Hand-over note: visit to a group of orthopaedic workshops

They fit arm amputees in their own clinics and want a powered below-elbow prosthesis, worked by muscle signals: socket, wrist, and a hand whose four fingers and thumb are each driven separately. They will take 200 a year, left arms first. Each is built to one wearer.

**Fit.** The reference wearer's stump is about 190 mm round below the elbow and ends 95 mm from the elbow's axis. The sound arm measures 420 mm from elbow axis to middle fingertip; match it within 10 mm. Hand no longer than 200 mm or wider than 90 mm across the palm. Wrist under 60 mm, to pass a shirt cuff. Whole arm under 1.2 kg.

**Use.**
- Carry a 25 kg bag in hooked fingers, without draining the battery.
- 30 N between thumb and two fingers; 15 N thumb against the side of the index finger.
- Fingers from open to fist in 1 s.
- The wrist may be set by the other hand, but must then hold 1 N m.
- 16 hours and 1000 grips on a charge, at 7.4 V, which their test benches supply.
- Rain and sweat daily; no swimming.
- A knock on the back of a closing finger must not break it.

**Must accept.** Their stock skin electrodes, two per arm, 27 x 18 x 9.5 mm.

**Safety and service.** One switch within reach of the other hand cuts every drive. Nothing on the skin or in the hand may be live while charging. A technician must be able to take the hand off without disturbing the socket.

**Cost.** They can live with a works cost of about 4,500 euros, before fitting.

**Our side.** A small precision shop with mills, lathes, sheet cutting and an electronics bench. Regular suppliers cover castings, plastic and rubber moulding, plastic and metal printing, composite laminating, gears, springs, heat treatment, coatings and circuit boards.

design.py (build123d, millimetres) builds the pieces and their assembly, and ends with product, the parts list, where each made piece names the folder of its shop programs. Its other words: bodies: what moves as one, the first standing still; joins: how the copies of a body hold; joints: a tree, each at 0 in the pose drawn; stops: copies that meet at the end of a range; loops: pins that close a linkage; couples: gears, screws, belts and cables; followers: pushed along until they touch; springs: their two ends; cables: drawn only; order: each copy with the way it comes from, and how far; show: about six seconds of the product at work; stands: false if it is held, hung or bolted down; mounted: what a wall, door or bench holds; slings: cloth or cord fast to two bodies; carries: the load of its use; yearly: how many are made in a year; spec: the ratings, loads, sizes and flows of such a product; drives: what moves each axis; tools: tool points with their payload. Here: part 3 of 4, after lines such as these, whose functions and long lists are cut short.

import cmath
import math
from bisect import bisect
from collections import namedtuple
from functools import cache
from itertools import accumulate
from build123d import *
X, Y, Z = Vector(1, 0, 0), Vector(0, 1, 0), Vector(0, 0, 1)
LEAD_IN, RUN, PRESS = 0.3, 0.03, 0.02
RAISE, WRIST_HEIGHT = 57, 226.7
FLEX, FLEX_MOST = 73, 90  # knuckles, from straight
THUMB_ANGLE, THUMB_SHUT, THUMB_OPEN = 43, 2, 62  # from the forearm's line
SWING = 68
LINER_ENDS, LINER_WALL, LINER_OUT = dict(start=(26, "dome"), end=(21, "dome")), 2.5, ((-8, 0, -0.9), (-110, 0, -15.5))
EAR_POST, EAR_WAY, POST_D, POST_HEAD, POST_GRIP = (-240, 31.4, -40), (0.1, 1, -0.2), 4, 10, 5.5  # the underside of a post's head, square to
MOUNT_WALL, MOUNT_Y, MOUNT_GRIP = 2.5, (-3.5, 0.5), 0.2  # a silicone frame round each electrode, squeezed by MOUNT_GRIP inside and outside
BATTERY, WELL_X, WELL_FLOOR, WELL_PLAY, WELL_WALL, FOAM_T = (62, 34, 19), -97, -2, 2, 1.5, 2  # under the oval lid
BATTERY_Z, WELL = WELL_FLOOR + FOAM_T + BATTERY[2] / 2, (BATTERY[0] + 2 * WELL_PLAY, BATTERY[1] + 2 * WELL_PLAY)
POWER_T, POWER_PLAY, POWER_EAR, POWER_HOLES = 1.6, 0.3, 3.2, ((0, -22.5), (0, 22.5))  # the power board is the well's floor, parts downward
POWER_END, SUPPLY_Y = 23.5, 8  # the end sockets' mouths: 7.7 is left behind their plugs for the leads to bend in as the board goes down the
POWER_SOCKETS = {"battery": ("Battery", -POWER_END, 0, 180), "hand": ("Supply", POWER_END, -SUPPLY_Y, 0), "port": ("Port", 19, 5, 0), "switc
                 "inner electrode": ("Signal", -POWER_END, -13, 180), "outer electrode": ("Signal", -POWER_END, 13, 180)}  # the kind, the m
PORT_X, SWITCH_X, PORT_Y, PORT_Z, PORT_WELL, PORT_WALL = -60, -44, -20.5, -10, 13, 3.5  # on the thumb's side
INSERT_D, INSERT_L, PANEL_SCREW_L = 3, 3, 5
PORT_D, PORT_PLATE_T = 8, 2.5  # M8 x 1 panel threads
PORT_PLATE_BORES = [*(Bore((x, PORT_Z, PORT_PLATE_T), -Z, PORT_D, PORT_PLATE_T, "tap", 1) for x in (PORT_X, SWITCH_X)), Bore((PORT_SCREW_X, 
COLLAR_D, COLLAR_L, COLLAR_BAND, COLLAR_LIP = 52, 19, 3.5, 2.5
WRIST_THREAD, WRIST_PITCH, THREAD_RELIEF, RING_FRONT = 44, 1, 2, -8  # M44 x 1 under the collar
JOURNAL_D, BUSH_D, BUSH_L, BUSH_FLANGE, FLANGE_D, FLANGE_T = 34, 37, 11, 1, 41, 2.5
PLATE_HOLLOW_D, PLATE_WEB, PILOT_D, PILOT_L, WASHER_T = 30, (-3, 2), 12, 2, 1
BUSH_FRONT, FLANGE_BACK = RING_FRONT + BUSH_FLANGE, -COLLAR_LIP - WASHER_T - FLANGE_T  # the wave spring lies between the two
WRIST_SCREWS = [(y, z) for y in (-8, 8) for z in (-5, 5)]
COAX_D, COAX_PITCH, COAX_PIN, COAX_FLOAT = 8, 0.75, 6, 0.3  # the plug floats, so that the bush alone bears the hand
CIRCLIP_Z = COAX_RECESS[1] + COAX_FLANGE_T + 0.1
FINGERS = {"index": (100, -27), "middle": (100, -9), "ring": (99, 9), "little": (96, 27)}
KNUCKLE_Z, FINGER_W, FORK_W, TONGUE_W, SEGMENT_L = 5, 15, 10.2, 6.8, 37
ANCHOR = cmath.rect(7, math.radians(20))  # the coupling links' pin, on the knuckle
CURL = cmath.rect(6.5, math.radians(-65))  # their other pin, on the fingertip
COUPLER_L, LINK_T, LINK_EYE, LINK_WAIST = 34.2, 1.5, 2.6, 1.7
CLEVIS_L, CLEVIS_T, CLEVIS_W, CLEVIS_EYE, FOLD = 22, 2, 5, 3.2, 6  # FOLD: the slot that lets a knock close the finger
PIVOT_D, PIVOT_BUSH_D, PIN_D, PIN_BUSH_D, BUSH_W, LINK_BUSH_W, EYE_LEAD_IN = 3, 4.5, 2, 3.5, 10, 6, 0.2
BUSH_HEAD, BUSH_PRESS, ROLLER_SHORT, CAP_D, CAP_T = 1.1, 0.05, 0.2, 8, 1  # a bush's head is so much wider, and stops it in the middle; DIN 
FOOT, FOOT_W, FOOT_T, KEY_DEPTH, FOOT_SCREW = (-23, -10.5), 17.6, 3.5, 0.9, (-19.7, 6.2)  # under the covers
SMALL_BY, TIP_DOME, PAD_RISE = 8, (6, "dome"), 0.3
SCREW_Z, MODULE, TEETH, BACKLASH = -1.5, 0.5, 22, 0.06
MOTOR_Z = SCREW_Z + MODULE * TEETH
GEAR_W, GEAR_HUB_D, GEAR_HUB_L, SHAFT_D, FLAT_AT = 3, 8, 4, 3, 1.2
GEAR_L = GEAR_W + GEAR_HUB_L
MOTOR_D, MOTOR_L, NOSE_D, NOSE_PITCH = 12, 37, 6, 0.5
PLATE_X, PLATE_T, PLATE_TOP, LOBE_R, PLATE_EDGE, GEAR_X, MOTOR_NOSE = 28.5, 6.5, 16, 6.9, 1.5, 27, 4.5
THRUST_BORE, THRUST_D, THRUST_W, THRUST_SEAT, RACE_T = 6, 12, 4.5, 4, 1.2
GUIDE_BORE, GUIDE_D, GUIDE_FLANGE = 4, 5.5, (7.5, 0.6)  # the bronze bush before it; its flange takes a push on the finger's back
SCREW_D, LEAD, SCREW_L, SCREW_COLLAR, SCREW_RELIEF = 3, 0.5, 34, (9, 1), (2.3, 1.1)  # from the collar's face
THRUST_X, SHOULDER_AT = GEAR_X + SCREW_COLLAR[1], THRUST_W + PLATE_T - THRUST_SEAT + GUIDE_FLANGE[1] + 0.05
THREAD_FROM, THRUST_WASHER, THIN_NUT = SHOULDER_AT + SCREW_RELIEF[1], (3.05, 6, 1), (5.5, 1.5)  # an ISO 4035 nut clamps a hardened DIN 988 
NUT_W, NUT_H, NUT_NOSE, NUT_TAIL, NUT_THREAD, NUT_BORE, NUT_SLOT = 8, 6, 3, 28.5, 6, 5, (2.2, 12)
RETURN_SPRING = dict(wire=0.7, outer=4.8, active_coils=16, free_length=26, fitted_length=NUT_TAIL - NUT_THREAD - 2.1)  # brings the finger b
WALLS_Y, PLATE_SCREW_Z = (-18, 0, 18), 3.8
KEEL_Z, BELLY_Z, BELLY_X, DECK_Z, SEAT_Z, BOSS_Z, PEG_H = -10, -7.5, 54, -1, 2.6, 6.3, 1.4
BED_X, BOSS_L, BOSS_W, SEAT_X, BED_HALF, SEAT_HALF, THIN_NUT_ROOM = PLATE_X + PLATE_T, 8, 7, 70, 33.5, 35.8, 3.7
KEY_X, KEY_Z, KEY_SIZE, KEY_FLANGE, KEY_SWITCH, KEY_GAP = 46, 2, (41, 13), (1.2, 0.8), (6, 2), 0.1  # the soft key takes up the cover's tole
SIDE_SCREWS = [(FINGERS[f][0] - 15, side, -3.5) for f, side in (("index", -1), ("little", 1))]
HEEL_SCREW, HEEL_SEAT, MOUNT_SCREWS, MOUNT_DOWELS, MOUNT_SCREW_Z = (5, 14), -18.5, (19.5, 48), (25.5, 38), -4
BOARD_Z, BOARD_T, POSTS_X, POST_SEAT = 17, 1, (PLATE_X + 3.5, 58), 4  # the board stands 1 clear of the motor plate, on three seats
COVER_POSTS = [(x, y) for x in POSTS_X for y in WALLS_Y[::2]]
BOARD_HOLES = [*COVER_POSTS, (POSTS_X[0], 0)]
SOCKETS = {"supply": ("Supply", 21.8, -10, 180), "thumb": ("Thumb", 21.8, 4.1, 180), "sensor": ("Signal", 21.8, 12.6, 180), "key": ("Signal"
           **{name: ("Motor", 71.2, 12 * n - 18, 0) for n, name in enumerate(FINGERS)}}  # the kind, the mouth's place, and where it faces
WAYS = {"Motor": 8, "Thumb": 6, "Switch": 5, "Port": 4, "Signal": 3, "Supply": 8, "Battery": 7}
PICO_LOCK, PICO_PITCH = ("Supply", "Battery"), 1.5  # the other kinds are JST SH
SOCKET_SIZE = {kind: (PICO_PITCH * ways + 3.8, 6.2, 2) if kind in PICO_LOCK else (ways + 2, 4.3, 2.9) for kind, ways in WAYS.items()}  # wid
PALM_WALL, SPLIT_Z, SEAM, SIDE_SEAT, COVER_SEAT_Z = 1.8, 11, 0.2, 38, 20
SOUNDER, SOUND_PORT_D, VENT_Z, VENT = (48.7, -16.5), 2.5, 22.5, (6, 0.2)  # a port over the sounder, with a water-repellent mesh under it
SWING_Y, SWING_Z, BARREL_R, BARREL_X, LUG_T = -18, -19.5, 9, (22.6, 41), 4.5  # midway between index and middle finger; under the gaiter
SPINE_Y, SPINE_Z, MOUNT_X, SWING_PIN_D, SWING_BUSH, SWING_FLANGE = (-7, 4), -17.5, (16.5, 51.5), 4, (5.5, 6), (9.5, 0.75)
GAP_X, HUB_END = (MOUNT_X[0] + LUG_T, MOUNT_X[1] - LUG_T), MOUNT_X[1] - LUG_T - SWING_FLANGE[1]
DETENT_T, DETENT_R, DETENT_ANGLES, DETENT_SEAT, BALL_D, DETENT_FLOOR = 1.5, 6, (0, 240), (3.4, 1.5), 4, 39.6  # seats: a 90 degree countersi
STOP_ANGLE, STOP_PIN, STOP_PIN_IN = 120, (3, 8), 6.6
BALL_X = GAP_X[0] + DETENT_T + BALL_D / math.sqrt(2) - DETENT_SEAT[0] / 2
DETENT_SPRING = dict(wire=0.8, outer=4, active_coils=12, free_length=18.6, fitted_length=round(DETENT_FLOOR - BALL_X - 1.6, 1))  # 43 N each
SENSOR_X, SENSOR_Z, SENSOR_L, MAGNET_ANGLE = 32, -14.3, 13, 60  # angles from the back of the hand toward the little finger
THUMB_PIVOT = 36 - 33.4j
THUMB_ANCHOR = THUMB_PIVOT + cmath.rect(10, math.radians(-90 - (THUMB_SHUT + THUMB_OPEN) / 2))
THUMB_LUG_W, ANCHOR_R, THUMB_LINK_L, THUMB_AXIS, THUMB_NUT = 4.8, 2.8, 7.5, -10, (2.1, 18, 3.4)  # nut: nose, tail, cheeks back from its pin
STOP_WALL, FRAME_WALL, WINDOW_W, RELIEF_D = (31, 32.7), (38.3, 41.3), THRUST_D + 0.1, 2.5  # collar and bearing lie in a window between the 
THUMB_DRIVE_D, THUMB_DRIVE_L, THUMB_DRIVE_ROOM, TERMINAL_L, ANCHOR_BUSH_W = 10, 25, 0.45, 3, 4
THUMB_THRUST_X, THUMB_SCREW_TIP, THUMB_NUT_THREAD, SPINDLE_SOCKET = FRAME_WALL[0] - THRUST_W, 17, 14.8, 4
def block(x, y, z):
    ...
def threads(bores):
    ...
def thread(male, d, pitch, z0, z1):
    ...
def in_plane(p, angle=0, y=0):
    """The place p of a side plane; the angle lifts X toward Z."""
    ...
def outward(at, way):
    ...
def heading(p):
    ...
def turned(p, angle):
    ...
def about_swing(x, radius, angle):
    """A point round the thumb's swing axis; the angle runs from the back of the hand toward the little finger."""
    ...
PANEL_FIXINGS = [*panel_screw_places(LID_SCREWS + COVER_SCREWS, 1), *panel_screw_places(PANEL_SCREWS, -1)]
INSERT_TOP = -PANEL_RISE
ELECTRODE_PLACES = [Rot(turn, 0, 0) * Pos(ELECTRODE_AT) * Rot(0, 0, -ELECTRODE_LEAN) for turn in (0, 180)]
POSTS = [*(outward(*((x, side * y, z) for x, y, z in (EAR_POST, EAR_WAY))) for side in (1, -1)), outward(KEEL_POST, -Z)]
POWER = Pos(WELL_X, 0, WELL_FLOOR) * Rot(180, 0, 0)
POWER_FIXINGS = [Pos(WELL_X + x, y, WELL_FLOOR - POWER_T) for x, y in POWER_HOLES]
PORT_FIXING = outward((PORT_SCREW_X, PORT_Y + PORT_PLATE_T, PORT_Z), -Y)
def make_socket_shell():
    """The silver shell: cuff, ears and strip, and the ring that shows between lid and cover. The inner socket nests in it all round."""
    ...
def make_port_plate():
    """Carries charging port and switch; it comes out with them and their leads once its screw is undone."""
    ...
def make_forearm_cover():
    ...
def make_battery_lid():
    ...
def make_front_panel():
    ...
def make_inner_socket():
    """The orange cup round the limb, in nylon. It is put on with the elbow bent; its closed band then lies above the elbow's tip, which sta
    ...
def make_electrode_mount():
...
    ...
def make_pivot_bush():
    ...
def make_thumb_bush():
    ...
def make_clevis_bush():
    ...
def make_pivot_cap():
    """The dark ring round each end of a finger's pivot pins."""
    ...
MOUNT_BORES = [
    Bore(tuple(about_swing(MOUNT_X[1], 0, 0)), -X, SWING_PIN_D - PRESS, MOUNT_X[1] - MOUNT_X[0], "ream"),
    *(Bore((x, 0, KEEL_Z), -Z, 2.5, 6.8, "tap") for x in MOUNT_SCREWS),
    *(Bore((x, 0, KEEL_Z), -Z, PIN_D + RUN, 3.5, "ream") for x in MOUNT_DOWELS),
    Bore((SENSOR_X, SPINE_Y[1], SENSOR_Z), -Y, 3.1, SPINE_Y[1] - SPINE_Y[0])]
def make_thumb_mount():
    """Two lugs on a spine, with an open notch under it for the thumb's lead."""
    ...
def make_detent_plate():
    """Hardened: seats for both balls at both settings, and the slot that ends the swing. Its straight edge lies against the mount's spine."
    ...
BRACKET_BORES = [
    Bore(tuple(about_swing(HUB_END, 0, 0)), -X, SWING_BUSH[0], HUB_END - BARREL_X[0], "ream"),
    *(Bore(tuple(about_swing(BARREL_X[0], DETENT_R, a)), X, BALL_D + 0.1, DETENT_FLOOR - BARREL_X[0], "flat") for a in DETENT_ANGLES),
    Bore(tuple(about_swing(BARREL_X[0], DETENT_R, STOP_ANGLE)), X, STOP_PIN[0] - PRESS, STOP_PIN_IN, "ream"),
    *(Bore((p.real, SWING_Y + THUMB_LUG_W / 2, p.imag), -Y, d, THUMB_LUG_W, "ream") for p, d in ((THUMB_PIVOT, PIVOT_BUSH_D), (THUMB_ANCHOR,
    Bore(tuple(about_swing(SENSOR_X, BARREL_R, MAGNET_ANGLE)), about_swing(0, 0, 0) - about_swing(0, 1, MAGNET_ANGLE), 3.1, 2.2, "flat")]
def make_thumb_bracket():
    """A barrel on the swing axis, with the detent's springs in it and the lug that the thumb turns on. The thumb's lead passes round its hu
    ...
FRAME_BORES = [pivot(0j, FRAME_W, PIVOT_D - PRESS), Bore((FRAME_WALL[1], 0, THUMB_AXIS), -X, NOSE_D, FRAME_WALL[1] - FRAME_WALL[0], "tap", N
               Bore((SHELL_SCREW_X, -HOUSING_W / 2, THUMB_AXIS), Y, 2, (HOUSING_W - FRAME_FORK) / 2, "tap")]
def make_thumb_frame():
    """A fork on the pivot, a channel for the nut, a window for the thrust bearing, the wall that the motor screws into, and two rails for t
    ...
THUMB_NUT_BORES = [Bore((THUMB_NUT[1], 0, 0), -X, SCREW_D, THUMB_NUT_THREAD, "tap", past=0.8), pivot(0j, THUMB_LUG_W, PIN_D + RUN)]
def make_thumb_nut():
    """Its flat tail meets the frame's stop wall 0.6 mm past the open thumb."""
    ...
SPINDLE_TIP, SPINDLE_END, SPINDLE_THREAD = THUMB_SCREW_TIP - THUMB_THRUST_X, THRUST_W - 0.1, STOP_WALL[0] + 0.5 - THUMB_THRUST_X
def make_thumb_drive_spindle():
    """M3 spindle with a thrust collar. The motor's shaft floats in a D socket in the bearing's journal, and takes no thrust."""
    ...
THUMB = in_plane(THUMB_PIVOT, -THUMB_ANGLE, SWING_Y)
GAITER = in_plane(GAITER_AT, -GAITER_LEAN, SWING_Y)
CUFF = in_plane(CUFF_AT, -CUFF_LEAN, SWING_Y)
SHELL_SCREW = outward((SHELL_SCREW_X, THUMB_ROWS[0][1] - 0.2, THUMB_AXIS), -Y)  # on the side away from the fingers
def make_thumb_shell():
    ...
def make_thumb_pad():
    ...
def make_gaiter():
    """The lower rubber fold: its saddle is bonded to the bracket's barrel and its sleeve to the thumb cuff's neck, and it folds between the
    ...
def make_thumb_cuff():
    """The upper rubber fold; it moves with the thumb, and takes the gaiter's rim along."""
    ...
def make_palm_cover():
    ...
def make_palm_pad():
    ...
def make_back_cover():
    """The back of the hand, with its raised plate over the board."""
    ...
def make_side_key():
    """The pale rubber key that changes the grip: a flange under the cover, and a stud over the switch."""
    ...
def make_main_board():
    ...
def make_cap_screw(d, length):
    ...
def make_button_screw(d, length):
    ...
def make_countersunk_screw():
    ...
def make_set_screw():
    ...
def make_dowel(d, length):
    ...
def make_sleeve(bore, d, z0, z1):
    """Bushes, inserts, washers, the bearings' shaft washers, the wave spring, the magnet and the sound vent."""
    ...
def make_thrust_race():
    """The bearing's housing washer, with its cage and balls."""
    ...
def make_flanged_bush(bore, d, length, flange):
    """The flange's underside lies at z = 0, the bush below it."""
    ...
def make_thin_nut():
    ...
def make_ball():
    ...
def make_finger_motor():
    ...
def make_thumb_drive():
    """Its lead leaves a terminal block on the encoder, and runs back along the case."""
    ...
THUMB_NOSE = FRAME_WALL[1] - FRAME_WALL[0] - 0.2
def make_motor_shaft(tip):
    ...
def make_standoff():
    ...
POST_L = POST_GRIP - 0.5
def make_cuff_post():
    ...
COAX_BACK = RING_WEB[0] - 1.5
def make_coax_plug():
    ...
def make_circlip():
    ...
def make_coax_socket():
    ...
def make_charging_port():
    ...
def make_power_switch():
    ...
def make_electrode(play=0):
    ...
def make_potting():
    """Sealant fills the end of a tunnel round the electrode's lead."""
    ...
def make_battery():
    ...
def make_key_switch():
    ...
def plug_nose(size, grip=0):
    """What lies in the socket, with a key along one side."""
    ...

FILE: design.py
@cache
def make_board_socket(kind):
    wide, deep, high = SOCKET_SIZE[kind]
    with BuildPart() as socket:
        add(block((-deep, 0), (-wide / 2, wide / 2), (0, high)))
        add(plug_nose(SOCKET_SIZE[kind]), mode=Mode.SUBTRACT)
    return socket.part


PLUG_OUT = 1.8


@cache
def make_plug(kind):
    wide, _, high = SOCKET_SIZE[kind]
    with BuildPart() as plug:
        add([*plug_nose(SOCKET_SIZE[kind], 2 * PRESS), block((0, PLUG_OUT), (-wide / 2, wide / 2), (0.1, high - 0.1))])
    return plug.part


# ---- Places, in the arm's frame
ARM = Pos(0, 0, WRIST_HEIGHT) * Rot(0, -RAISE, 0) * Rot(180, 0, 0)
ALONG, BACKWARD, FLAT = Rot(0, 90, 0), Rot(0, -90, 0), Rot(90, 0, 0)  # a piece's Z along X, against X, and against Y


def finger_joints(flex):
    """Middle joint, coupling links and clevis link in degrees, and the nut in mm."""
    middle, curl, crank, nut = finger_pose(flex)
    return -heading(turned((curl - middle) / CURL, flex)), -heading(curl - ANCHOR), -heading(crank - nut) - flex, nut.real


def thumb_pose(angle):
    """The bracket's pin and the nut's pin, in the thumb's frame."""
    anchor = turned(THUMB_ANCHOR - THUMB_PIVOT, angle)
    return anchor, complex(anchor.real + math.sqrt(THUMB_LINK_L ** 2 - (anchor.imag - THUMB_AXIS) ** 2), THUMB_AXIS)


def through(p, length):
    """The place of a pin or bush that lies centred across a side plane."""
    return in_plane(p, 0, length / 2) * FLAT


MIDDLE, CURL_PIN, CRANK_PIN, NUT_PIN = finger_pose(FLEX)
LINK_ANCHOR, THUMB_NUT_PIN = thumb_pose(THUMB_ANGLE)
KNUCKLES = [ARM * Pos(x, y, KNUCKLE_Z) for x, y in FINGERS.values()]
TIPS = [k * in_plane(MIDDLE, heading((CURL_PIN - MIDDLE) / CURL)) for k in KNUCKLES]
SCREWS = [ARM * Pos(THRUST_X, y, SCREW_Z) * ALONG * Rot(0, 0, 180 / TEETH) for _, y in FINGERS.values()]
MOTORS = [ARM * Pos(BED_X, y, MOTOR_Z) * ALONG * Rot(0, 0, 180) for _, y in FINGERS.values()]
GEARS = [*(p * Pos(0, 0, GEAR_X - THRUST_X) for p in SCREWS), *(p * Pos(0, 0, GEAR_X - BED_X) for p in MOTORS)]
THUMB_AT, SWING_AT = ARM * THUMB, ARM * Pos(0, SWING_Y, SWING_Z) * ALONG
THUMB_DRIVE, SPINDLE = (THUMB_AT * Pos(x, 0, THUMB_AXIS) * ALONG for x in (FRAME_WALL[1], THUMB_THRUST_X))
DETENTS = [ARM * Pos(about_swing(0, DETENT_R, a)) * ALONG for a in DETENT_ANGLES]
SPRING_SEAT, BALL_SEAT = NUT_PIN + NUT_THREAD - NUT_TAIL, DETENT_FLOOR - DETENT_SPRING["fitted_length"]
BOARDS = {"Main board": (Pos(0, 0, BOARD_Z + BOARD_T), SOCKETS), "Power board": (POWER * Pos(0, 0, POWER_T), POWER_SOCKETS)}
SOCKET_AT = {name: ARM * top * Pos(x, y, 0) * Rot(0, 0, facing) for top, sockets in BOARDS.values() for name, (_, x, y, facing) in sockets.items()}
KINDS = {name: kind for name, (kind, *_) in (SOCKETS | POWER_SOCKETS).items()}
LEADS = {kind: [name for name in KINDS if KINDS[name] == kind] for kind in WAYS}
INSERTS = [*(place * Pos(0, 0, INSERT_TOP) for place in PANEL_FIXINGS), *POWER_FIXINGS, PORT_FIXING]


def link_pair(p, toward, tongue):
    """A link on each side of a tongue, with the lead-ins of its eyes inward."""
    return [in_plane(p, heading(toward - p), side * (tongue / 2 + 0.1 + LINK_T)) * Rot(90 * side, 0, 0) for side in (1, -1)]


if __name__ == "__main__":
    assembly = Compound(children=[
        ARM * make_socket_shell(),  # Socket shell-1
        ARM * make_forearm_cover(),  # Forearm cover-1
        ARM * make_battery_lid(),  # Battery lid-1
        ARM * make_front_panel(),  # Front panel-1
        ARM * make_inner_socket(),  # Inner socket-1
        *[ARM * place * make_cuff_post() for place in POSTS],  # Cuff post
        *[ARM * place * Pos(0, 0, POST_GRIP) * make_button_screw(3, 5) for place in POSTS],  # Cuff screw
        *[ARM * place * make_sleeve(2, INSERT_D, -INSERT_L, 0) for place in INSERTS],  # Insert
        *[ARM * place * make_countersunk_screw() for place in (*PANEL_FIXINGS, THUMB * SHELL_SCREW)],  # Panel screw
        *[ARM * place * make_electrode() for place in ELECTRODE_PLACES],  # Electrode
        *[ARM * place * Pos(0, MOUNT_Y[1], 0) * FLAT * make_electrode_mount() for place in ELECTRODE_PLACES],  # Electrode mount
        *[ARM * Rot(turn, 0, 0) * make_potting() for turn in (0, 180)],  # Potting
        ARM * POWER * make_power_board(),  # Power board-1
        *[ARM * Pos(WELL_X, 0, z) * make_battery_foam() for z in (WELL_FLOOR, BATTERY_Z + BATTERY[2] / 2)],  # Battery foam
        ARM * Pos(WELL_X, 0, WELL_FLOOR) * make_foam_frame(),  # Foam frame-1
        ARM * Pos(WELL_X, 0, BATTERY_Z) * make_battery(),  # Battery-1
        ARM * Pos(0, PORT_Y + PORT_PLATE_T, 0) * FLAT * make_port_plate(),  # Port plate-1
        ARM * Pos(PORT_X, PORT_Y, PORT_Z) * FLAT * make_charging_port(),  # Charging port-1
        ARM * Pos(SWITCH_X, PORT_Y, PORT_Z) * FLAT * make_power_switch(),  # Power switch-1
        ARM * ALONG * make_wrist_ring(),  # Wrist ring-1
        ARM * ALONG * make_trim_ring(),  # Trim ring-1
        ARM * ALONG * make_wrist_bush(),  # Wrist bush-1
        ARM * ALONG * make_coax_plug(),  # Coaxial plug-1
        ARM * Pos(CIRCLIP_Z + 0.05, 0, 0) * ALONG * make_circlip(),  # Circlip-1
        ARM * ALONG * make_collar(),  # Collar-1
        ARM * ALONG * outward((0, -WRIST_THREAD / 2 - 3, COLLAR_BORES[0].at[2]), -Y) * make_set_screw(),  # Lock screw-1
        ARM * ALONG * make_sleeve(JOURNAL_D + 1, FLANGE_D, BUSH_FRONT, FLANGE_BACK),  # Wave spring-1
        ARM * Pos(FLANGE_BACK + FLANGE_T, 0, 0) * ALONG * make_friction_washer(),  # Friction washer-1
        ARM * ALONG * make_wrist_plate(),  # Wrist plate-1
        ARM * ALONG * make_coax_socket(),  # Coaxial socket-1
        *[ARM * Pos(PLATE_WEB[0], y, z) * BACKWARD * make_cap_screw(3, 10) for y, z in WRIST_SCREWS],  # Wrist screw
        ARM * make_chassis(),  # Chassis-1
        ARM * Pos(PLATE_X, 0, 0) * make_motor_plate(),  # Motor plate-1
        *[ARM * Pos(PLATE_X, y, PLATE_SCREW_Z) * BACKWARD * make_cap_screw(2.5, 12) for y in WALLS_Y],  # Frame screw
        *[ARM * Pos(x, 0, MOUNT_SCREW_Z) * make_cap_screw(2.5, 12) for x in MOUNT_SCREWS],  # Frame screw
        *[place * make_finger_motor() for place in MOTORS],  # Finger motor

        *[place * make_motor_shaft(GEAR_X - GEAR_L - BED_X) for place in MOTORS],  # Finger motor shaft
        *[place * make_lead_screw() for place in SCREWS],  # Lead screw
        *[place * make_sleeve(THRUST_BORE, THRUST_D - 0.2, 0, RACE_T) for place in (*SCREWS, SPINDLE)],  # Bearing inner ring
        *[place * make_thrust_race() for place in (*SCREWS, SPINDLE)],  # Bearing outer ring
        *[ARM * Pos(BED_X + GUIDE_FLANGE[1], y, SCREW_Z) * BACKWARD * make_guide_bush() for _, y in FINGERS.values()],  # Guide bush
        *[place * Pos(0, 0, SHOULDER_AT) * make_sleeve(*THRUST_WASHER[:2], 0, THRUST_WASHER[2]) for place in SCREWS],  # Thrust washer
        *[place * Pos(0, 0, SHOULDER_AT + THRUST_WASHER[2]) * make_thin_nut() for place in SCREWS],  # Thin nut
        *[place * make_gear() for place in GEARS],  # Gear
        *[place * Pos(FLAT_AT + 3, 0, GEAR_BORES[0].at[2]) * ALONG * make_set_screw() for place in GEARS],  # Set screw
        *[k * in_plane(NUT_PIN) * make_drive_nut() for k in KNUCKLES],  # Drive nut
        *[k * in_plane(SPRING_SEAT) * ALONG * make_return_spring() for k in KNUCKLES],  # Return spring
        *[k * through(NUT_PIN, NUT_W - ROLLER_SHORT) * make_dowel(PIN_D, NUT_W - ROLLER_SHORT) for k in KNUCKLES],  # Short pin
        *[THUMB_AT * through(p, NUT_W - ROLLER_SHORT) * make_dowel(PIN_D, NUT_W - ROLLER_SHORT) for p in (LINK_ANCHOR, THUMB_NUT_PIN)],  # Short pin
        *[k * in_plane(NUT_PIN, heading(CRANK_PIN - NUT_PIN), -CLEVIS_T / 2) * Rot(-90, 0, 0) * make_clevis_link() for k in KNUCKLES],  # Clevis link
        *[k * through(CRANK_PIN, BUSH_W) * make_clevis_bush() for k in KNUCKLES],  # Clevis bush
        *[k * through(CRANK_PIN, 14) * make_dowel(PIN_D, 14) for k in KNUCKLES],  # Clevis pin
        *[k * make_knuckle() for k in KNUCKLES],  # Knuckle
        *[k * Pos(FOOT_SCREW[0], side * FOOT_SCREW[1], FOOT_Z + FOOT_T) * make_cap_screw(2.5, 8) for k in KNUCKLES for side in (1, -1)],  # Knuckle screw
        *[k * in_plane(0j, -FLEX) * make_first_segment() for k in KNUCKLES],  # First segment
        *[k * through(p, BUSH_W) * make_pivot_bush() for k in KNUCKLES for p in (0j, MIDDLE)],  # Pivot bush
        *[k * through(p, 16) * make_dowel(PIVOT_D, 16) for k in KNUCKLES for p in (0j, MIDDLE)],  # Pivot pin
        *[k * outward((p.real, side * FINGER_W / 2, p.imag), Y * side) * make_pivot_cap() for k in KNUCKLES for p in (0j, MIDDLE) for side in (1, -1)],  # Pivot cap
        *[k * place * make_coupling_link() for k in KNUCKLES for place in link_pair(ANCHOR, CURL_PIN, TONGUE_W)],  # Coupling link
        *[k * through(p, BUSH_W - ROLLER_SHORT) * make_dowel(PIN_D, BUSH_W - ROLLER_SHORT) for k in KNUCKLES for p in (ANCHOR, CURL_PIN)],  # Link pin
        *[k * through(p, TONGUE_W) * make_sleeve(PIN_D + 0.04, PIN_BUSH_D, 0, LINK_BUSH_W) for p in (ANCHOR, CURL_PIN) for k in KNUCKLES],  # Link bush
        *[place * make_fingertip() for place in TIPS[:3]],  # Fingertip
        TIPS[3] * make_small_fingertip(),  # Small fingertip-1
        *[place * Pos(-shorter, 0, 0) * make_finger_pad() for place, shorter in zip(TIPS, (0, 0, 0, SMALL_BY))],  # Finger pad
        ARM * make_thumb_mount(),  # Thumb mount-1
        *[ARM * Pos(x, 0, KEEL_Z - 3) * make_dowel(PIN_D, 6) for x in MOUNT_DOWELS],  # Mount dowel
        ARM * Pos(SENSOR_X, SPINE_Y[1], SENSOR_Z) * FLAT * make_sleeve(0, 3, 0, SENSOR_L),  # Swing sensor-1
        SWING_AT * Pos(0, 0, MOUNT_X[0]) * make_dowel(SWING_PIN_D, MOUNT_X[1] - MOUNT_X[0]),  # Swing pin-1
        ARM * Plane.YZ.offset(GAP_X[0]).location * make_detent_plate(),  # Detent plate-1
        ARM * make_thumb_bracket(),  # Thumb bracket-1
        SWING_AT * Pos(0, 0, BARREL_X[0]) * make_sleeve(SWING_PIN_D + 0.04, SWING_BUSH[0], 0, SWING_BUSH[1]),  # Swing bush-1
        SWING_AT * Pos(0, 0, HUB_END) * make_flanged_bush(SWING_PIN_D + 0.04, *SWING_BUSH, SWING_FLANGE),  # Thrust bush-1
        ARM * outward(BRACKET_BORES[-1].at, BRACKET_BORES[-1].along) * Pos(0, 0, 0.2) * make_sleeve(0, 3, 0, 2),  # Magnet-1
        ARM * Pos(about_swing(BARREL_X[0] + STOP_PIN_IN, DETENT_R, STOP_ANGLE)) * BACKWARD * make_dowel(*STOP_PIN),  # Stop pin-1
        *[place * Pos(0, 0, BALL_SEAT) * make_detent_spring() for place in DETENTS],  # Detent spring
        *[place * Pos(0, 0, BALL_X) * make_ball() for place in DETENTS],  # Detent ball
        THUMB_AT * through(0j, NUT_W) * make_thumb_bush(),  # Thumb bush-1
        THUMB_AT * through(LINK_ANCHOR, THUMB_LUG_W) * make_sleeve(PIN_D + 0.04, PIN_BUSH_D, 0, ANCHOR_BUSH_W),  # Anchor bush-1
        THUMB_AT * through(0j, 12) * make_dowel(PIVOT_D, 12),  # Thumb pin-1
        THUMB_AT * make_thumb_frame(),  # Thumb frame-1
        THUMB_AT * in_plane(THUMB_NUT_PIN) * make_thumb_nut(),  # Thumb nut-1
        *[THUMB_AT * place * make_thumb_link() for place in link_pair(LINK_ANCHOR, THUMB_NUT_PIN, THUMB_LUG_W)],  # Thumb link
        THUMB_DRIVE * make_thumb_drive(),  # Thumb drive-1
        THUMB_DRIVE * make_motor_shaft(FRAME_WALL[0] - FRAME_WALL[1] - SPINDLE_SOCKET + 0.4),  # Thumb drive shaft-1
        SPINDLE * make_thumb_drive_spindle(),  # Thumb drive spindle-1
        THUMB_AT * make_thumb_shell(),  # Thumb shell-1
        THUMB_AT * make_thumb_pad(),  # Thumb pad-1
        ARM * CUFF * make_thumb_cuff(),  # Thumb cuff-1
        ARM * GAITER * make_gaiter(),  # Gaiter-1
        ARM * make_palm_cover(),  # Palm cover-1
        ARM * make_palm_pad(),  # Palm pad-1
        ARM * make_side_key(),  # Side key-1
        ARM * outward((KEY_X, BED_HALF, KEY_Z), Y) * make_key_switch(),  # Key switch-1
        *[ARM * outward((x, side * SIDE_SEAT, z), Y * side) * make_button_screw(2.5, 6) for x, side, z in SIDE_SCREWS],  # Palm screw
        ARM * outward((*HEEL_SCREW, HEEL_SEAT), -Z) * make_button_screw(2.5, 16),  # Heel screw-1
        *[ARM * Pos(POSTS_X[1], y, DECK_Z) * make_standoff() for y in WALLS_Y[::2]],  # Standoff
        ARM * Pos(0, 0, BOARD_Z) * make_main_board(),  # Main board-1
        ARM * Pos(*BOARD_HOLES[-1], BOARD_Z + BOARD_T) * make_cap_screw(2, 5),  # Board screw-1
        *[ARM * place * Pos(0, 0, POWER_T) * make_cap_screw(2, 5) for place in POWER_FIXINGS],  # Board screw
        ARM * PORT_FIXING * Pos(0, 0, PORT_PLATE_T) * make_cap_screw(2, 5),  # Board screw-4
        *[SOCKET_AT[name] * make_board_socket("Motor") for name in LEADS["Motor"]],  # Motor socket
        *[SOCKET_AT[name] * make_plug("Motor") for name in LEADS["Motor"]],  # Motor plug
        *[SOCKET_AT[name] * make_board_socket("Signal") for name in LEADS["Signal"]],  # Signal socket
        *[SOCKET_AT[name] * make_plug("Signal") for name in LEADS["Signal"]],  # Signal plug
        *[SOCKET_AT[name] * make_board_socket("Supply") for name in LEADS["Supply"]],  # Supply socket
        *[SOCKET_AT[name] * make_plug("Supply") for name in LEADS["Supply"]],  # Supply plug
        SOCKET_AT["thumb"] * make_board_socket("Thumb"),  # Thumb socket-1
        SOCKET_AT["thumb"] * make_plug("Thumb"),  # Thumb plug-1
        SOCKET_AT["battery"] * make_board_socket("Battery"),  # Battery socket-1
        SOCKET_AT["battery"] * make_plug("Battery"),  # Battery plug-1
        SOCKET_AT["port"] * make_board_socket("Port"),  # Port socket-1
        SOCKET_AT["port"] * make_plug("Port"),  # Port plug-1
        SOCKET_AT["switch"] * make_board_socket("Switch"),  # Switch socket-1
        SOCKET_AT["switch"] * make_plug("Switch"),  # Switch plug-1
        ARM * make_back_cover(),  # Back cover-1
        ARM * Pos(*SOUNDER, VENT_Z) * make_sleeve(0, VENT[0], -VENT[1], 0),  # Sound vent-1
        *[ARM * Pos(x, y, COVER_SEAT_Z) * make_cap_screw(2, 8) for x, y in COVER_POSTS],  # Cover screw
    ])


# ---- The product
def spot(*p, place=ARM):
    return [round(v, 4) for v in (place * Pos(*p)).position]


def way(v, place=ARM):
    return [round(c, 6) for c in (place * Pos(v)).position - place.position]


def side_spot(p, place):
    return spot(p.real, 0, p.imag, place=place)


def copies(name, *numbers):
    return [f"{name}-{n}" for n in numbers or (1,)]


def ones(*names):
    return [f"{name}-1" for name in names]


def made(name, material, finish, **more):
    return {name: {"folder": name.lower().replace(" ", "_"), "material": material, "finish": finish, **more}}


def bought(name, what, finish=None, material=None, grams=None, **more):
    return {name: {"bought": what, **{k: v for k, v in dict(finish=finish, material=material, grams=grams).items() if v}, **more}}


SILVER, BLACK, CHARCOAL, GREY = "#c9c9c6 paint", "#161616 paint", "#343434 plastic", "#474745 plastic"
BRIGHT, DARK = "aluminium", "#262626 anodised"
FINGER_MOTOR = "DC gear motor 12 x 37 mm, 7.4 V 1.8 A 11.7 mNm, 3.3 ohm, planetary gearhead 5:1, magnetic encoder"
THUMB_MOTOR = "DC gear motor 10 x 25 mm, 6 V 0.7 A 2.2 mNm, planetary gearhead 25:1, encoder"
THRUST_BEARING = "miniature ball thrust bearing F6-12M, 6 x 12 x 4.5, static rating 1580 N"
PIECES = [
    made("Socket shell", "PA12", SILVER), made("Forearm cover", "PA12", BLACK), made("Battery lid", "PA12", BLACK),
    made("Front panel", "PA12", BLACK), made("Inner socket", "PA12", "#ee7a2e plastic"), made("Battery foam", "foam", "dark grey plastic"),
    made("Foam frame", "foam", "dark grey plastic"), made("Port plate", "stainless steel 304", "stainless steel", threads=threads(PORT_PLATE_BORES)),
    made("Wrist ring", "aluminium 6061-T6", BRIGHT, threads=[thread(True, WRIST_THREAD, WRIST_PITCH, THREAD_RELIEF - COLLAR_L, RING_FRONT)]),
    made("Trim ring", "aluminium 6061-T6", BRIGHT), made("Wrist bush", "acetal (POM)", "white plastic"), made("Friction washer", "acetal (POM)", "white plastic"),
    made("Collar", "aluminium 6061-T6", DARK, threads=[thread(False, WRIST_THREAD, WRIST_PITCH, -COLLAR_L, COLLAR_THREAD_END), *threads(COLLAR_BORES)]),
    made("Wrist plate", "aluminium 7075-T6", DARK, threads=[thread(False, COAX_D, COAX_PITCH, PLATE_WEB[0], PLATE_WEB[1] + PILOT_L)]),
    made("Chassis", "aluminium 7075-T6", BRIGHT, threads=threads(CHASSIS_BORES)), made("Motor plate", "aluminium 7075-T6", BRIGHT, threads=threads(MOTOR_PLATE_BORES)),
    made("Gear", "brass C360", "brass", threads=threads(GEAR_BORES)),
    made("Lead screw", "stainless steel 420", "stainless steel", threads=[thread(True, SCREW_D, LEAD, THREAD_FROM, SCREW_L)]),
    made("Drive nut", "phosphor bronze", "bronze", threads=threads(DRIVE_NUT_BORES)), made("Return spring", "spring steel", "steel"),
    made("Clevis link", "phosphor bronze", "bronze"), made("Knuckle", "aluminium 7075-T6", BRIGHT), made("First segment", "aluminium 7075-T6", BRIGHT),
    made("Clevis bush", "phosphor bronze", "bronze"), made("Pivot bush", "acetal (POM)", "black plastic"), made("Thumb bush", "phosphor bronze", "bronze"),
    made("Pivot cap", "ABS", "#1c1c1c plastic"),
    made("Coupling link", "stainless steel 304", "blackened steel"), made("Fingertip", "aluminium 7075-T6", DARK), made("Small fingertip", "aluminium 7075-T6", DARK),
    made("Finger pad", "rubber NBR", GREY), made("Thumb mount", "aluminium 7075-T6", DARK, threads=threads(MOUNT_BORES)),
    made("Detent plate", "stainless steel 420", "stainless steel"), made("Thumb bracket", "aluminium 7075-T6", DARK), made("Detent spring", "spring steel", "steel"),
    made("Thumb frame", "aluminium 7075-T6", DARK, threads=threads(FRAME_BORES)), made("Thumb nut", "phosphor bronze", "bronze", threads=threads(THUMB_NUT_BORES)),
    made("Thumb link", "stainless steel 304", "blackened steel"), made("Thumb shell", "PA12", BLACK), made("Thumb pad", "rubber NBR", GREY),
    made("Thumb cuff", "rubber NBR", CHARCOAL), made("Gaiter", "rubber NBR", CHARCOAL), made("Palm cover", "PA12", CHARCOAL), made("Palm pad", "rubber NBR", GREY),
    made("Side key", "rubber NBR", "#d0cdca plastic"), made("Back cover", "PA12", CHARCOAL), made("Main board", "FR4", "green plastic"), made("Power board", "FR4", "green plastic"),
    made("Guide bush", "phosphor bronze", "bronze"), made("Electrode mount", "silicone", "#d9d4cc plastic"),
    made("Thumb drive spindle", "stainless steel 420", "stainless steel", threads=[thread(True, SCREW_D, LEAD, SPINDLE_THREAD, SPINDLE_TIP)]),
    bought("Finger motor", FINGER_MOTOR, "steel", "steel", 22, threads=[thread(True, NOSE_D, NOSE_PITCH, 0, -MOTOR_NOSE)]),
    bought("Finger motor shaft", FINGER_MOTOR, "steel", "steel", 1),
    bought("Thumb drive", THUMB_MOTOR, "steel", "steel", 11, threads=[thread(True, NOSE_D, NOSE_PITCH, 0, -THUMB_NOSE)]),
    bought("Thumb drive shaft", THUMB_MOTOR, "steel", "steel", 0.5),
    bought("Battery", "lithium polymer battery pack 2S 7.4 V 2200 mAh with 10 A protection circuit, balancer and thermistor", "#3a5f9e plastic", "plastic", 92),
    bought("Electrode", "myoelectric skin electrode 27 x 18 x 9.5 mm, 5 to 19 V, 90 to 450 Hz", "#b9a58e plastic", "plastic", 4.4),
    bought("Sound vent", "self-adhesive acoustic vent 6 x 0.2, water-repellent mesh cloth", "black plastic", "plastic", 0.01),
    bought("Potting", "polyurethane sealant", "black plastic", "rubber", 0.2), bought("Charging port", "JACK 5.5x2.1"),
    bought("Power switch", "latching push switch M8, 24 V 1 A, with a green and red ring LED", "black plastic", "plastic", 3, threads=[thread(True, 8, 1, 0, -8)]),
    bought("Coaxial plug", "coaxial wrist plug with floating flange, 4 poles 8 A", "black plastic", "plastic", 5),
    bought("Coaxial socket", "coaxial wrist socket, 4 sliding contacts 8 A", "black plastic", "plastic", 4, threads=[thread(True, COAX_D, COAX_PITCH, PLATE_WEB[0], PLATE_WEB[1] + PILOT_L)]),
    bought("Circlip", "internal circlip DIN 472 22 x 1", "stainless steel", "stainless steel", 1, flexible=True),
    bought("Lock screw", "socket set screw M2 x 3 with a nylon tip", "blackened steel", "steel", 0.05, threads=[thread(True, 2, 0.4, 0, -3)]),
    bought("Wave spring", "nested wave spring 35 x 41, two turns, free height 3, 200 N at 1 mm", "stainless steel", "stainless steel", 1.5),
    bought("Key switch", "tactile switch 6 x 6 x 2, 2.5 N, 12 V 50 mA, with lead", "black plastic", "plastic", 0.3),
    bought("Swing sensor", "Hall switch probe 3 x 13, 3.3 V, with lead", "black plastic", "plastic", 0.4), bought("Magnet", "MAGNET 3x2"),
    *(entry for kind, ways in WAYS.items() for entry in (
        (bought(f"{kind} socket", f"Molex Pico-Lock socket 504050, {ways} ways 3 A", "black plastic", "plastic", 0.2),
         bought(f"{kind} plug", f"Molex Pico-Lock plug 504051, {ways} ways 3 A", "black plastic", "plastic", 0.2)) if kind in PICO_LOCK else
        (bought(f"{kind} socket", f"JST SH socket SM0{ways}B, {ways} ways 1 A", "#e8e0c8 plastic", "plastic", 0.1),
         bought(f"{kind} plug", f"JST SH plug SHR-0{ways}V, {ways} ways 1 A", "white plastic", "plastic", 0.1)))),
    bought("Bearing inner ring", THRUST_BEARING, "steel", "steel", 0.7), bought("Bearing outer ring", THRUST_BEARING, "steel", "steel", 1.3),
    bought("Thrust washer", "hardened and ground support washer DIN 988, 3 x 6 x 1", "steel", "steel", 0.2), bought("Thin nut", "ISO4035 M3"), bought("Detent ball", f"BALL {BALL_D}"),
    *(bought(name, f"polymer {size}", "#4a4a48 plastic", "plastic", 0.1)
      for name, size in (("Swing bush", "plain bush 4 x 5.5 x 6"), ("Thrust bush", "flanged bush 4 x 5.5 x 6"))),
    bought("Anchor bush", "steel-backed PTFE plain bush 2 x 3.5 x 4, 250 MPa", "steel", "steel", 0.2),
    bought("Link bush", "steel-backed PTFE plain bush 2 x 3.5 x 6, 250 MPa", "steel", "steel", 0.3),
    *(bought(name, f"hardened and ground stainless dowel pin ISO 8734, {d} m6 x {length}", "stainless steel", "stainless steel 420", round(d * d * length * 0.0061, 2))
      for name, d, length in (("Pivot pin", 3, 16), ("Thumb pin", 3, 12), ("Clevis pin", 2, 14), ("Stop pin", 3, 8), ("Swing pin", 4, 35))),
    *(bought(name, f"hardened and ground stainless needle roller DIN 5402, 2 x {length}, never longer", "stainless steel", "stainless steel 420", 0.2)
      for name, length in (("Link pin", 9.8), ("Short pin", 7.8))),
    bought("Mount dowel", "ISO2338 2x6"),
    bought("Standoff", "hexagon standoff M2 x 18, male and female", "brass", "brass", 1.7, threads=[thread(True, 2, 0.4, 0, -4), thread(False, 2, 0.4, BOARD_Z - DECK_Z, BOARD_Z - DECK_Z - 6)]),
    bought("Cuff post", "binding post M3 x 5, flat head 10", "stainless steel", "stainless steel", 0.8, threads=[thread(False, 3, 0.5, POST_L, 0)]),
    bought("Insert", "INSERT M2x3"), bought("Cuff screw", "ISO7380 M3x5", "blackened steel"), bought("Panel screw", "ISO10642 M2x5", "blackened steel"),
    bought("Wrist screw", "ISO4762 M3x10"), bought("Frame screw", "ISO4762 M2.5x12"), bought("Knuckle screw", "ISO4762 M2.5x8"), bought("Set screw", "ISO4026 M2x3"),
    bought("Palm screw", "ISO7380 M2.5x6", "stainless steel"), bought("Heel screw", "ISO7380 M2.5x16", "stainless steel"), bought("Board screw", "ISO4762 M2x5"),
    bought("Cover screw", "ISO4762 M2x8", "blackened steel")]


def mate(name, half):
    """The copy of a lead's socket or plug."""
    return f"{KINDS[name]} {half}-{LEADS[KINDS[name]].index(name) + 1}"


bodies = {
    "socket": ones("Socket shell"),
    "hand": [*ones("Chassis", "Wrist plate", "Coaxial socket", "Motor plate", "Thumb mount", "Swing pin", "Detent plate", "Swing sensor", "Palm cover", "Palm pad", "Side key", "Key switch",
                   "Heel screw", "Main board", "Board screw", "Back cover", "Sound vent"), *(mate(name, half) for name in SOCKETS for half in ("socket", "plug")),
             *(f"{name}-{n + 1}" for name, count in (("Wrist screw", 4), ("Frame screw", 5), ("Finger motor", 4), ("Bearing outer ring", 4), ("Guide bush", 4), ("Knuckle", 4),
                                                     ("Knuckle screw", 8), ("Link bush", 4), ("Mount dowel", 2), ("Palm screw", 2), ("Standoff", 2), ("Cover screw", 4))
               for n in range(count)), *copies("Pivot bush", 1, 3, 5, 7)],
    "thumb base": [*ones("Thumb bracket", "Magnet", "Stop pin", "Thumb bush", "Anchor bush", "Swing bush", "Thrust bush", "Gaiter"), *copies("Detent spring", 1, 2)],
    **{f"detent ball {n}": copies("Detent ball", n) for n in (1, 2)},
    "thumb": [*ones("Thumb frame", "Thumb pin", "Thumb drive", "Thumb shell", "Thumb pad", "Thumb cuff"), "Panel screw-6", "Bearing outer ring-5"],
    "thumb spindle": [*ones("Thumb drive spindle", "Thumb drive shaft"), "Bearing inner ring-5"], "thumb nut": ones("Thumb nut"), "thumb links": [*copies("Thumb link", 1, 2), *copies("Short pin", 5, 6)]}
# The thumb drive's nose is shimmed until its terminals lie toward the pad. Bought bushes are pressed flush with one face.
# Lead screws, nuts, gears, bearings, springs and the detent are packed with PTFE grease.
joins = [
    ["Wrist ring-1", "Socket shell-1", "glue"], ["Wrist bush-1", "Wrist ring-1", "press"], ["Circlip-1", "Wrist ring-1", "snap"],
    *([c, "Power board-1", "glue"] for c in ones("Battery foam", "Foam frame")), ["Battery foam-2", "Battery-1", "glue"],
    *([f"Insert-{n + 1}", "Socket shell-1", "press"] for n in range(len(INSERTS))),
    *(join for n in (1, 2) for join in ([f"Electrode-{n}", f"Electrode mount-{n}", "press"], [f"Electrode mount-{n}", "Inner socket-1", "press"], [f"Potting-{n}", "Socket shell-1", "glue"])),
    *([c, "Chassis-1", "press"] for c in copies("Mount dowel", 1, 2)), ["Swing pin-1", "Thumb mount-1", "press"],
    *([c, "Thumb bracket-1", "press"] for c in ones("Swing bush", "Thrust bush", "Stop pin", "Thumb bush", "Anchor bush")), ["Thumb pin-1", "Thumb frame-1", "press"],
    *([pin, side, "press"] for pin in copies("Short pin", 5, 6) for side in copies("Thumb link", 1, 2)), ["Magnet-1", "Thumb bracket-1", "glue"],
    ["Swing sensor-1", "Thumb mount-1", "glue"], ["Gaiter-1", "Thumb bracket-1", "glue"], ["Gaiter-1", "Thumb cuff-1", "glue"], ["Thumb cuff-1", "Thumb shell-1", "glue"],
    ["Thumb pad-1", "Thumb shell-1", "glue"], ["Palm pad-1", "Palm cover-1", "glue"], ["Side key-1", "Palm cover-1", "glue"], ["Key switch-1", "Chassis-1", "glue"],
    ["Sound vent-1", "Back cover-1", "glue"],
    *(join for board, (_, sockets) in BOARDS.items() for name in sockets
      for join in ([mate(name, "socket"), f"{board}-1", "solder"], [mate(name, "plug"), mate(name, "socket"), "press"]))]


def hinge(name, on, moves, at, axis, **more):
    return {"name": name, "type": "hinge", "on": on, "moves": moves, "at": at, "axis": axis, **more}


def slide(name, on, moves, at, axis, **more):
    return {**hinge(name, on, moves, at, axis, **more), "type": "slide"}


def span(values, now):
    return [round(min(values) - now, 2), round(max(values) - now, 2)]


joints = [
    hinge("wrist", "socket", "hand", spot(0, 0, 0), way(X), holds_by=["Friction washer-1", "Wrist plate-1"]),
    hinge("thumb swing", "hand", "thumb base", spot(about_swing(BARREL_X[0], 0, 0)), way(-X), range=[0, SWING], holds_by=["Detent ball-1", "Detent plate-1"]),
    *(slide(f"detent {n}", "thumb base", f"detent ball {n}", spot(0, 0, BALL_X, place=place), way(X), range=[0, 1]) for n, place in enumerate(DETENTS, 1)),
    hinge("thumb", "thumb base", "thumb", side_spot(0j, THUMB_AT), way(-Y), range=[THUMB_ANGLE - THUMB_OPEN, THUMB_ANGLE - THUMB_SHUT],
          after={"index knuckle": -FLEX, "middle knuckle": -FLEX}),  # it closes on these two unless they are open
    slide("thumb nut", "thumb", "thumb nut", side_spot(THUMB_NUT_PIN, THUMB_AT), way(X, THUMB_AT), range=span([thumb_pose(a)[1].real for a in (THUMB_SHUT, THUMB_OPEN)], THUMB_NUT_PIN.real)),
    hinge("thumb links", "thumb base", "thumb links", side_spot(LINK_ANCHOR, THUMB_AT), way(Y)),
    hinge("thumb spindle", "thumb", "thumb spindle", spot(0, 0, 0, place=THUMB_DRIVE), way(X, THUMB_AT))]
loops = [{"between": ["thumb links", "thumb nut"], "at": side_spot(THUMB_NUT_PIN, THUMB_AT), "axis": way(Y)}]
couples = [{"follows": "thumb spindle", "drive": "thumb nut", "ratio": -360 / LEAD, "between": ["Thumb drive spindle-1", "Thumb nut-1"]}]
springs = [{"copy": f"Detent spring-{n}", "from": ["thumb base", spot(0, 0, DETENT_FLOOR, place=place)], "to": [f"detent ball {n}", spot(0, 0, BALL_SEAT, place=place)]}
           for n, place in enumerate(DETENTS, 1)]
stops = [{"joint": "thumb swing", "at": at, "between": ["Stop pin-1", "Detent plate-1"]} for at in (0, SWING)]
# Thumb: 2.2 mN m x 25 x 0.8 on a greased M3 screw (34%) is 186 N, on an arm of 7.8 to 10 mm; 24 N at the pad in the key grip.
# The screws lock themselves, so the current is cut once a grip is made. At each start the hand opens at a low current, and the encoders are zeroed where the nuts stall:
# each finger's on its knuckle's tooth, the thumb's on its frame's wall.
drives = [{"joint": "thumb", "by": ["Thumb drive-1", "Thumb drive shaft-1"], "rated": 0.55, "peak": 1.6, "speed": 40}]


def put(names, direction=None, travel=20, place=ARM, path=None):
    step = {"put": [names] if isinstance(names, str) else names}
    if path:
        return {**step, "path": [way(Vector(move), place) for move in path]}
    return {**step, "from": way(Vector(direction), place), "travel": travel} if direction is not None else step


def group(name, *steps):
    return {"group": name, "steps": list(steps)}


screw_steps, finger_steps = [], []

for n, (name, knuckle) in enumerate(zip(FINGERS, KNUCKLES), 1):
    c, a, b = (lambda piece: f"{piece}-{n}"), 2 * n - 1, 2 * n
    tip, links, pins = "Small fingertip-1" if name == "little" else c("Fingertip"), copies("Coupling link", a, b), copies("Link pin", a, b)
    caps = copies("Pivot cap", *range(4 * n - 3, 4 * n + 1))
    ranges = [span(values, now) for values, now in zip(zip(*map(finger_joints, range(FLEX_MOST + 1))), finger_joints(FLEX))]
    bodies |= {f"{name} segment": [c("First segment"), c("Clevis pin"), *copies("Pivot pin", a, b), *caps], f"{name} tip": [tip, c("Finger pad"), f"Pivot bush-{b}", f"Link bush-{n + 4}"],
               f"{name} links": links + pins, f"{name} clevis": [c("Clevis link"), c("Clevis bush")], f"{name} nut": [c("Drive nut"), c("Short pin"), c("Return spring")],
               f"{name} screw": [c("Lead screw"), c("Bearing inner ring"), c("Thrust washer"), c("Thin nut"), c("Gear"), c("Set screw")],
               f"{name} motor": [c("Finger motor shaft"), f"Gear-{n + 4}", f"Set screw-{n + 4}"]}
    joins += [*([pin, c("First segment"), "press"] for pin in (c("Clevis pin"), *copies("Pivot pin", a, b))), *([pin, side, "press"] for pin in pins for side in links),
              [f"Pivot bush-{a}", c("Knuckle"), "press"], [f"Pivot bush-{b}", tip, "press"], [c("Finger pad"), tip, "glue"], [c("Clevis bush"), c("Clevis link"), "press"],
              [c("Short pin"), c("Drive nut"), "press"], [c("Guide bush"), "Motor plate-1", "press"], *([cap, c("First segment"), "glue"] for cap in caps),
              [c("Link bush"), c("Knuckle"), "press"], [f"Link bush-{n + 4}", tip, "press"], [c("Thin nut"), c("Lead screw"), "glue"]]
    joints += [hinge(f"{name} knuckle", "hand", f"{name} segment", side_spot(0j, knuckle), way(Y), range=[-FLEX, FLEX_MOST - FLEX]),
               hinge(f"{name} middle joint", f"{name} segment", f"{name} tip", side_spot(MIDDLE, knuckle), way(Y), range=ranges[0]),
               hinge(f"{name} links", "hand", f"{name} links", side_spot(ANCHOR, knuckle), way(Y), range=ranges[1]),
               hinge(f"{name} clevis", f"{name} segment", f"{name} clevis", side_spot(CRANK_PIN, knuckle), way(Y), range=ranges[2]),
               slide(f"{name} nut", "hand", f"{name} nut", side_spot(NUT_PIN, knuckle), way(X), range=ranges[3]),
               hinge(f"{name} screw", "hand", f"{name} screw", spot(0, 0, 0, place=SCREWS[n - 1]), way(X)),
               hinge(f"{name} motor", "hand", f"{name} motor", spot(0, 0, 0, place=MOTORS[n - 1]), way(X))]
    loops += [{"between": [f"{name} links", f"{name} tip"], "at": side_spot(CURL_PIN, knuckle), "axis": way(Y)},
              {"between": [f"{name} clevis", f"{name} nut"], "at": side_spot(NUT_PIN, knuckle), "axis": way(Y)}]  # under a knock this pin runs along the clevis's slot
    couples += [{"follows": f"{name} screw", "drive": f"{name} nut", "ratio": -360 / LEAD, "between": [c("Lead screw"), c("Drive nut")]},
                {"follows": f"{name} motor", "drive": f"{name} screw", "ratio": -1, "between": [f"Gear-{n + 4}", c("Gear")]}]
    springs += [{"copy": c("Return spring"), "from": [f"{name} nut", side_spot(SPRING_SEAT, knuckle)],
                 "to": [f"{name} clevis", side_spot(SPRING_SEAT + RETURN_SPRING["fitted_length"], knuckle)]}]
    stops += [{"joint": f"{name} knuckle", "at": -FLEX, "between": [c("Drive nut"), c("Knuckle")]}]
    drives += [{"joint": f"{name} knuckle", "by": [c("Finger motor"), c("Finger motor shaft")], "rated": 0.5, "peak": 1.9, "speed": 110}]  # in mid-stroke
    screw_steps += [put(c("Guide bush"), X, 6), put([c("Bearing inner ring"), c("Bearing outer ring")], -X, 8), put(c("Lead screw"), -X, 38),
                    put(c("Thrust washer"), X, 30), put(c("Thin nut"), X, 30)]
    finger_steps += [
        group(f"{name} finger",
              put(links[0]), put(pins, -Y, 5),
              group(f"{name} knuckle", put(c("Knuckle")), put([f"Pivot bush-{a}", c("Link bush")], Y, 12)), put(f"@{name} knuckle", -Y),
              group(f"{name} tip", put(tip), put([f"Pivot bush-{b}", f"Link bush-{n + 4}"], Y, 12), put(c("Finger pad"), (1, 0, -1), 10, TIPS[n - 1])), put(f"@{name} tip", -Y),
              put(links[1], -Y, 8), put(c("First segment"), Z, 25, knuckle * in_plane(0j, -FLEX)), put(copies("Pivot pin", a, b), Y),
              put(caps[::2], Y, 4), put(caps[1::2], -Y, 4),
              group(f"{name} nut", put(c("Drive nut")), put(c("Return spring"), X, 30), group(f"{name} clevis", put(c("Clevis link")), put(c("Clevis bush"), Y, 10)),
                    put(f"@{name} clevis", X, 12), put(c("Short pin"), Y, 10)),
              put(f"@{name} nut", -Z, 15), put(c("Clevis pin"), Y)),
        put(f"@{name} finger", X, 55), put(copies("Knuckle screw", a, b), Z)]

order = [
    put("Socket shell-1"), put(copies("Insert", 1, 2, 3), Z, 10), put(copies("Insert", 4, 5), -Z, 10), put(copies("Insert", 6, 7), Z, 30), put("Insert-8", -Y, 12),
    group("wrist ring", put("Wrist ring-1"), put("Wrist bush-1", X)), put("@wrist ring", X, 25), put("Coaxial plug-1", X, 30), put("Circlip-1", X, 20),
    put("Forearm cover-1", X, 195), put("Panel screw-3", Z, 10), put("Trim ring-1", X, 25),
    group("port", put("Port plate-1"), put(ones("Charging port", "Power switch"), -Y, 16)), put("@port", -Y, 30), put("Board screw-4", -Y, 15),
    put("Inner socket-1", path=LINER_OUT),
    *(step for n, place in zip((1, 2), ELECTRODE_PLACES) for step in (
        group(f"electrode {n}", put(f"Electrode-{n}"), put(f"Electrode mount-{n}", -Y, 10, ARM * place)), put(f"@electrode {n}", path=[way(-Y * 25, place), (-44, 0, -14), (-6, 0, -70)]),
        {**put(f"Potting-{n}"), "in_place": "poured"})),
    *(put(f"Cuff post-{n}", -Z, 10, ARM * place) for n, place in enumerate(POSTS[:2], 1)), put("Cuff post-3", path=[(0, 0, 14), (-45, 0, 0), (-20, 0, -10), (-6, 0, -70)]),
    *(put(f"Cuff screw-{n}", Z, 10, ARM * place) for n, place in enumerate(POSTS, 1)),
    group("power",  # the leads are drawn up through the well, and plugged in before the board is lowered
          put("Power board-1"), put([mate(name, "socket") for name in POWER_SOCKETS], -Z, 6), put("Foam frame-1", Z, 10), put("Battery foam-1", Z, 25),
          *(put(mate(name, "plug"), place=SOCKET_AT[name], path=[(5.2, 0, 0), (0, 0, 10)]) for name in POWER_SOCKETS if name != "battery")),
    put("@power", Z, 45), put(copies("Board screw", 2, 3), Z, 30),
    put("Battery-1", Z, 40), put("Battery plug-1", place=SOCKET_AT["battery"], path=[(5.2, 0, 0), (0, 0, 35)]),  # last of all leads, through the hatch
    put("Battery foam-2", Z, 20), put("Battery lid-1", Z, 35), put(copies("Panel screw", 1, 2), Z, 10),
    put("Front panel-1", -Z, 35), put(copies("Panel screw", 4, 5), -Z, 10),
    group("hand",
          put("Chassis-1"), put(copies("Mount dowel", 1, 2), -Z, 8), put("Key switch-1", Y, 8),
          group("thumb swing", put("Thumb mount-1"),
                group("bracket", put("Thumb bracket-1"), put("Swing bush-1", -X, 8), put("Thrust bush-1", X, 8), put(ones("Thumb bush", "Anchor bush"), Y, 10),
                      put("Magnet-1", -BRACKET_BORES[-1].along, 6), put("Stop pin-1", -X, 10), put(copies("Detent spring", 1, 2), -X, 20), put(copies("Detent ball", 1, 2), -X, 6),
                      put("Detent plate-1", -X, 8)),  # a vice holds the plate down on the balls while the bracket is pushed between the lugs
                put("@bracket", -Y, 25), put("Swing pin-1", X, 38), put("Swing sensor-1", Y, 15)),
          put("@thumb swing", -Z, 10), put(copies("Frame screw", 4, 5), Z),
          group("drive pack", put("Motor plate-1"), *screw_steps, *(put([f"Finger motor-{n}", f"Finger motor shaft-{n}"], X, 20) for n in range(1, 5)),
                put(copies("Gear", 1, 2, 3, 4), -X, 10), put(copies("Gear", 5, 6, 7, 8), -X, 10),
                put(copies("Set screw", 1, 2, 3, 4), X, 8, SCREWS[0]), put(copies("Set screw", 5, 6, 7, 8), Z, 8)),
          put("@drive pack", Z, 25), put(copies("Frame screw", 1, 2, 3), path=[(-13, 0, 0), (0, 0, 20)]), put(copies("Standoff", 1, 2), Z, 25),
          group("wrist", put("Wrist plate-1"), put("Coaxial socket-1", -X, 28), put("Friction washer-1", X, 12), put("Wave spring-1", -X, 16)),
          put("Collar-1", -X, 25), put("@wrist", -X, 28), put(copies("Wrist screw", 1, 2, 3, 4), -X, 30),
          group("thumb nut", put("Thumb link-1"), put(copies("Short pin", 5, 6), -Y, 5), put("Thumb nut-1", -Y, 12)), put("@thumb nut", Y, 12), put("Thumb link-2", -Y, 6),
          put("Thumb drive spindle-1", X, 20, THUMB_AT), put(["Bearing inner ring-5", "Bearing outer ring-5"], X, 8, THUMB_AT),
          put("Thumb frame-1", -Z, 25, THUMB_AT), put("Thumb pin-1", -Y, 15),
          put(ones("Thumb drive", "Thumb drive shaft"), X, 32, THUMB_AT),  # its lead is laid in now, plug and all, and the palm cover closes the way
          group("palm", put("Palm cover-1"), put("Side key-1", -Y, 10), put("Palm pad-1", (0, 1, -1), 20)),
          put("@palm", path=[(0, 0, -30), (3, -5, -3), (18, 0, -17), (40, 0, -42)]),
          put("Palm screw-1", -Y, 10), put("Palm screw-2", Y, 10), put("Heel screw-1", -Z, 25),
          put("Gaiter-1", path=[(3, 0, -9), (8, 0, -8), way(X * 65, THUMB)]), put("Thumb cuff-1", X, 75, THUMB_AT),
          group("thumb shell", put("Thumb shell-1"), put("Thumb pad-1", Z, 15, THUMB_AT)), put("@thumb shell", X, 58, THUMB_AT), put("Panel screw-6", -Y, 10),
          *finger_steps,
          group("board", put("Main board-1"), put([mate(name, "socket") for name in SOCKETS], Z, 6)), put("@board", Z), put("Board screw-1", Z, 10),
          *(put(mate(name, "plug"), place=SOCKET_AT[name], path=[(5.2, 0, 0), (0, 0, 10)]) for name in SOCKETS),
          group("back", put("Back cover-1"), put("Sound vent-1", -Z, 15)), put("@back", Z, 25), put(copies("Cover screw", 1, 2, 3, 4), Z)),
    put("@hand", X, 25), put("Lock screw-1", -Y, 8)]


def lead(d, finish, *points):
    """A cable through (body, point, direction), in the arm's frame."""
    return {"d": d, "finish": finish, "through": [[on, spot(*at), way(Vector(along).normalized())] for on, at, along in points]}


def plug_end(name, off=0):
    """Where a lead, or a core that lies so far off its middle, runs into its plug."""
    place = ARM.inverse() * SOCKET_AT[name]
    return "hand" if name in SOCKETS else "socket", spot(PLUG_OUT, off, SOCKET_SIZE[KINDS[name]][2] / 2, place=place), way(-X, place)


def cores(*colours):
    """Each core's finish, its place across a Pico-Lock plug, and its place in the ring that the cores make at the coaxial pair."""
    offs = [PICO_PITCH * (k - (len(colours) - 1) / 2) for k in range(len(colours))]
    return [(f"{colour} rubber", off, Vector(0, -off / 2, math.sqrt(2.8 ** 2 - off ** 2 / 4) * (-1) ** k)) for k, (colour, off) in enumerate(zip(colours, offs))]


def in_thumb(at, along):
    return "thumb", spot(*at, place=THUMB), way(Vector(along), THUMB)


POLES = ("red",) * 3 + ("black",) * 3
# Supply: the pack gives 7.4 V on three cores a pole (9 A), and its thermistor on a seventh. On the power board they pass a 10 A fuse and a MOSFET, which the power switch turns on: it is the stop, and cuts every drive.
# Charging, with the arm off the limb: 15 V from a class II medical adaptor, through a fuse and a blocking diode, to a charger that gives 8.4 V, 1 A between 0 and 40 C. It bears 24 V, and the port is dead without it.
# The power switch's ring is green while it charges, dark when the pack is full, and red on a fault; its lead has five cores.
# While an adaptor is plugged in, it holds the MOSFET off, and hand and electrodes have no supply.
# Eight cores go on to the coaxial pair (8 A), and eight from there to the main board: three a pole, and the two electrode signals. All five motors stalled take 7.9 A.
# The contacts of the hand's supply lead are clipped into their plug once the lead is through the wrist plate; every other lead passes its way with its plug on.
# The board's regulator gives 3.3 V, 60 mA to controller, encoders and sensor; with 1000 grips, a day of 16 hours takes 1600 mAh.
# Each motor has a bridge driver with its own dead time and current limit. A finger's is 1.8 A, on eight loose cores of 0.8: two a pole, four for the encoder.
# The thumb's is 0.7 A, on a round six-core lead of 1.8 overall, with a slack loop in the gaiter. The screws need no brakes.
# Each electrode has a three-core lead to the power board: 7.4 V through 330 ohm (25 mA into a short), ground, and its signal, which crosses the wrist to an analogue input.
# The swing sensor and the key switch have three-core leads to two digital inputs. A sounder on the main board beeps at switching on, counts out the grip that is set, and warns below 6.6 V;
# below 6.2 V the hand only opens. Both boards are varnished. The forearm's leads lie in loops under the power board, long enough to lift it 45 mm, out of its well.
cables = [
    *(lead(1.1, finish, ("socket", (WELL_X - BATTERY[0] / 2, off, BATTERY_Z), -X), ("socket", (-136, off, 2.5), -Z), ("socket", (-129, off, -4.8), X), plug_end("battery", off))
      for finish, off, _ in cores(*POLES, "yellow")),
    *(lead(1.1, finish, ("socket", X * COAX_BACK + ring, -X), ("socket", (-39, 4 - off, -7), (-0.6, 0.3, -1)), ("socket", (-54, SUPPLY_Y - off, -18), (-1, 0, -0.15)), ("socket", (-86, SUPPLY_Y - off, -21), -X),
           ("socket", (-91, SUPPLY_Y - off, -16), Z), ("socket", (-86, SUPPLY_Y - off, -11.5), X), ("socket", (-71, SUPPLY_Y - off, -11.5), X), ("socket", (-67, SUPPLY_Y - off, -8), Z), plug_end("hand", off))
      for finish, off, ring in cores(*POLES, "white", "grey")),
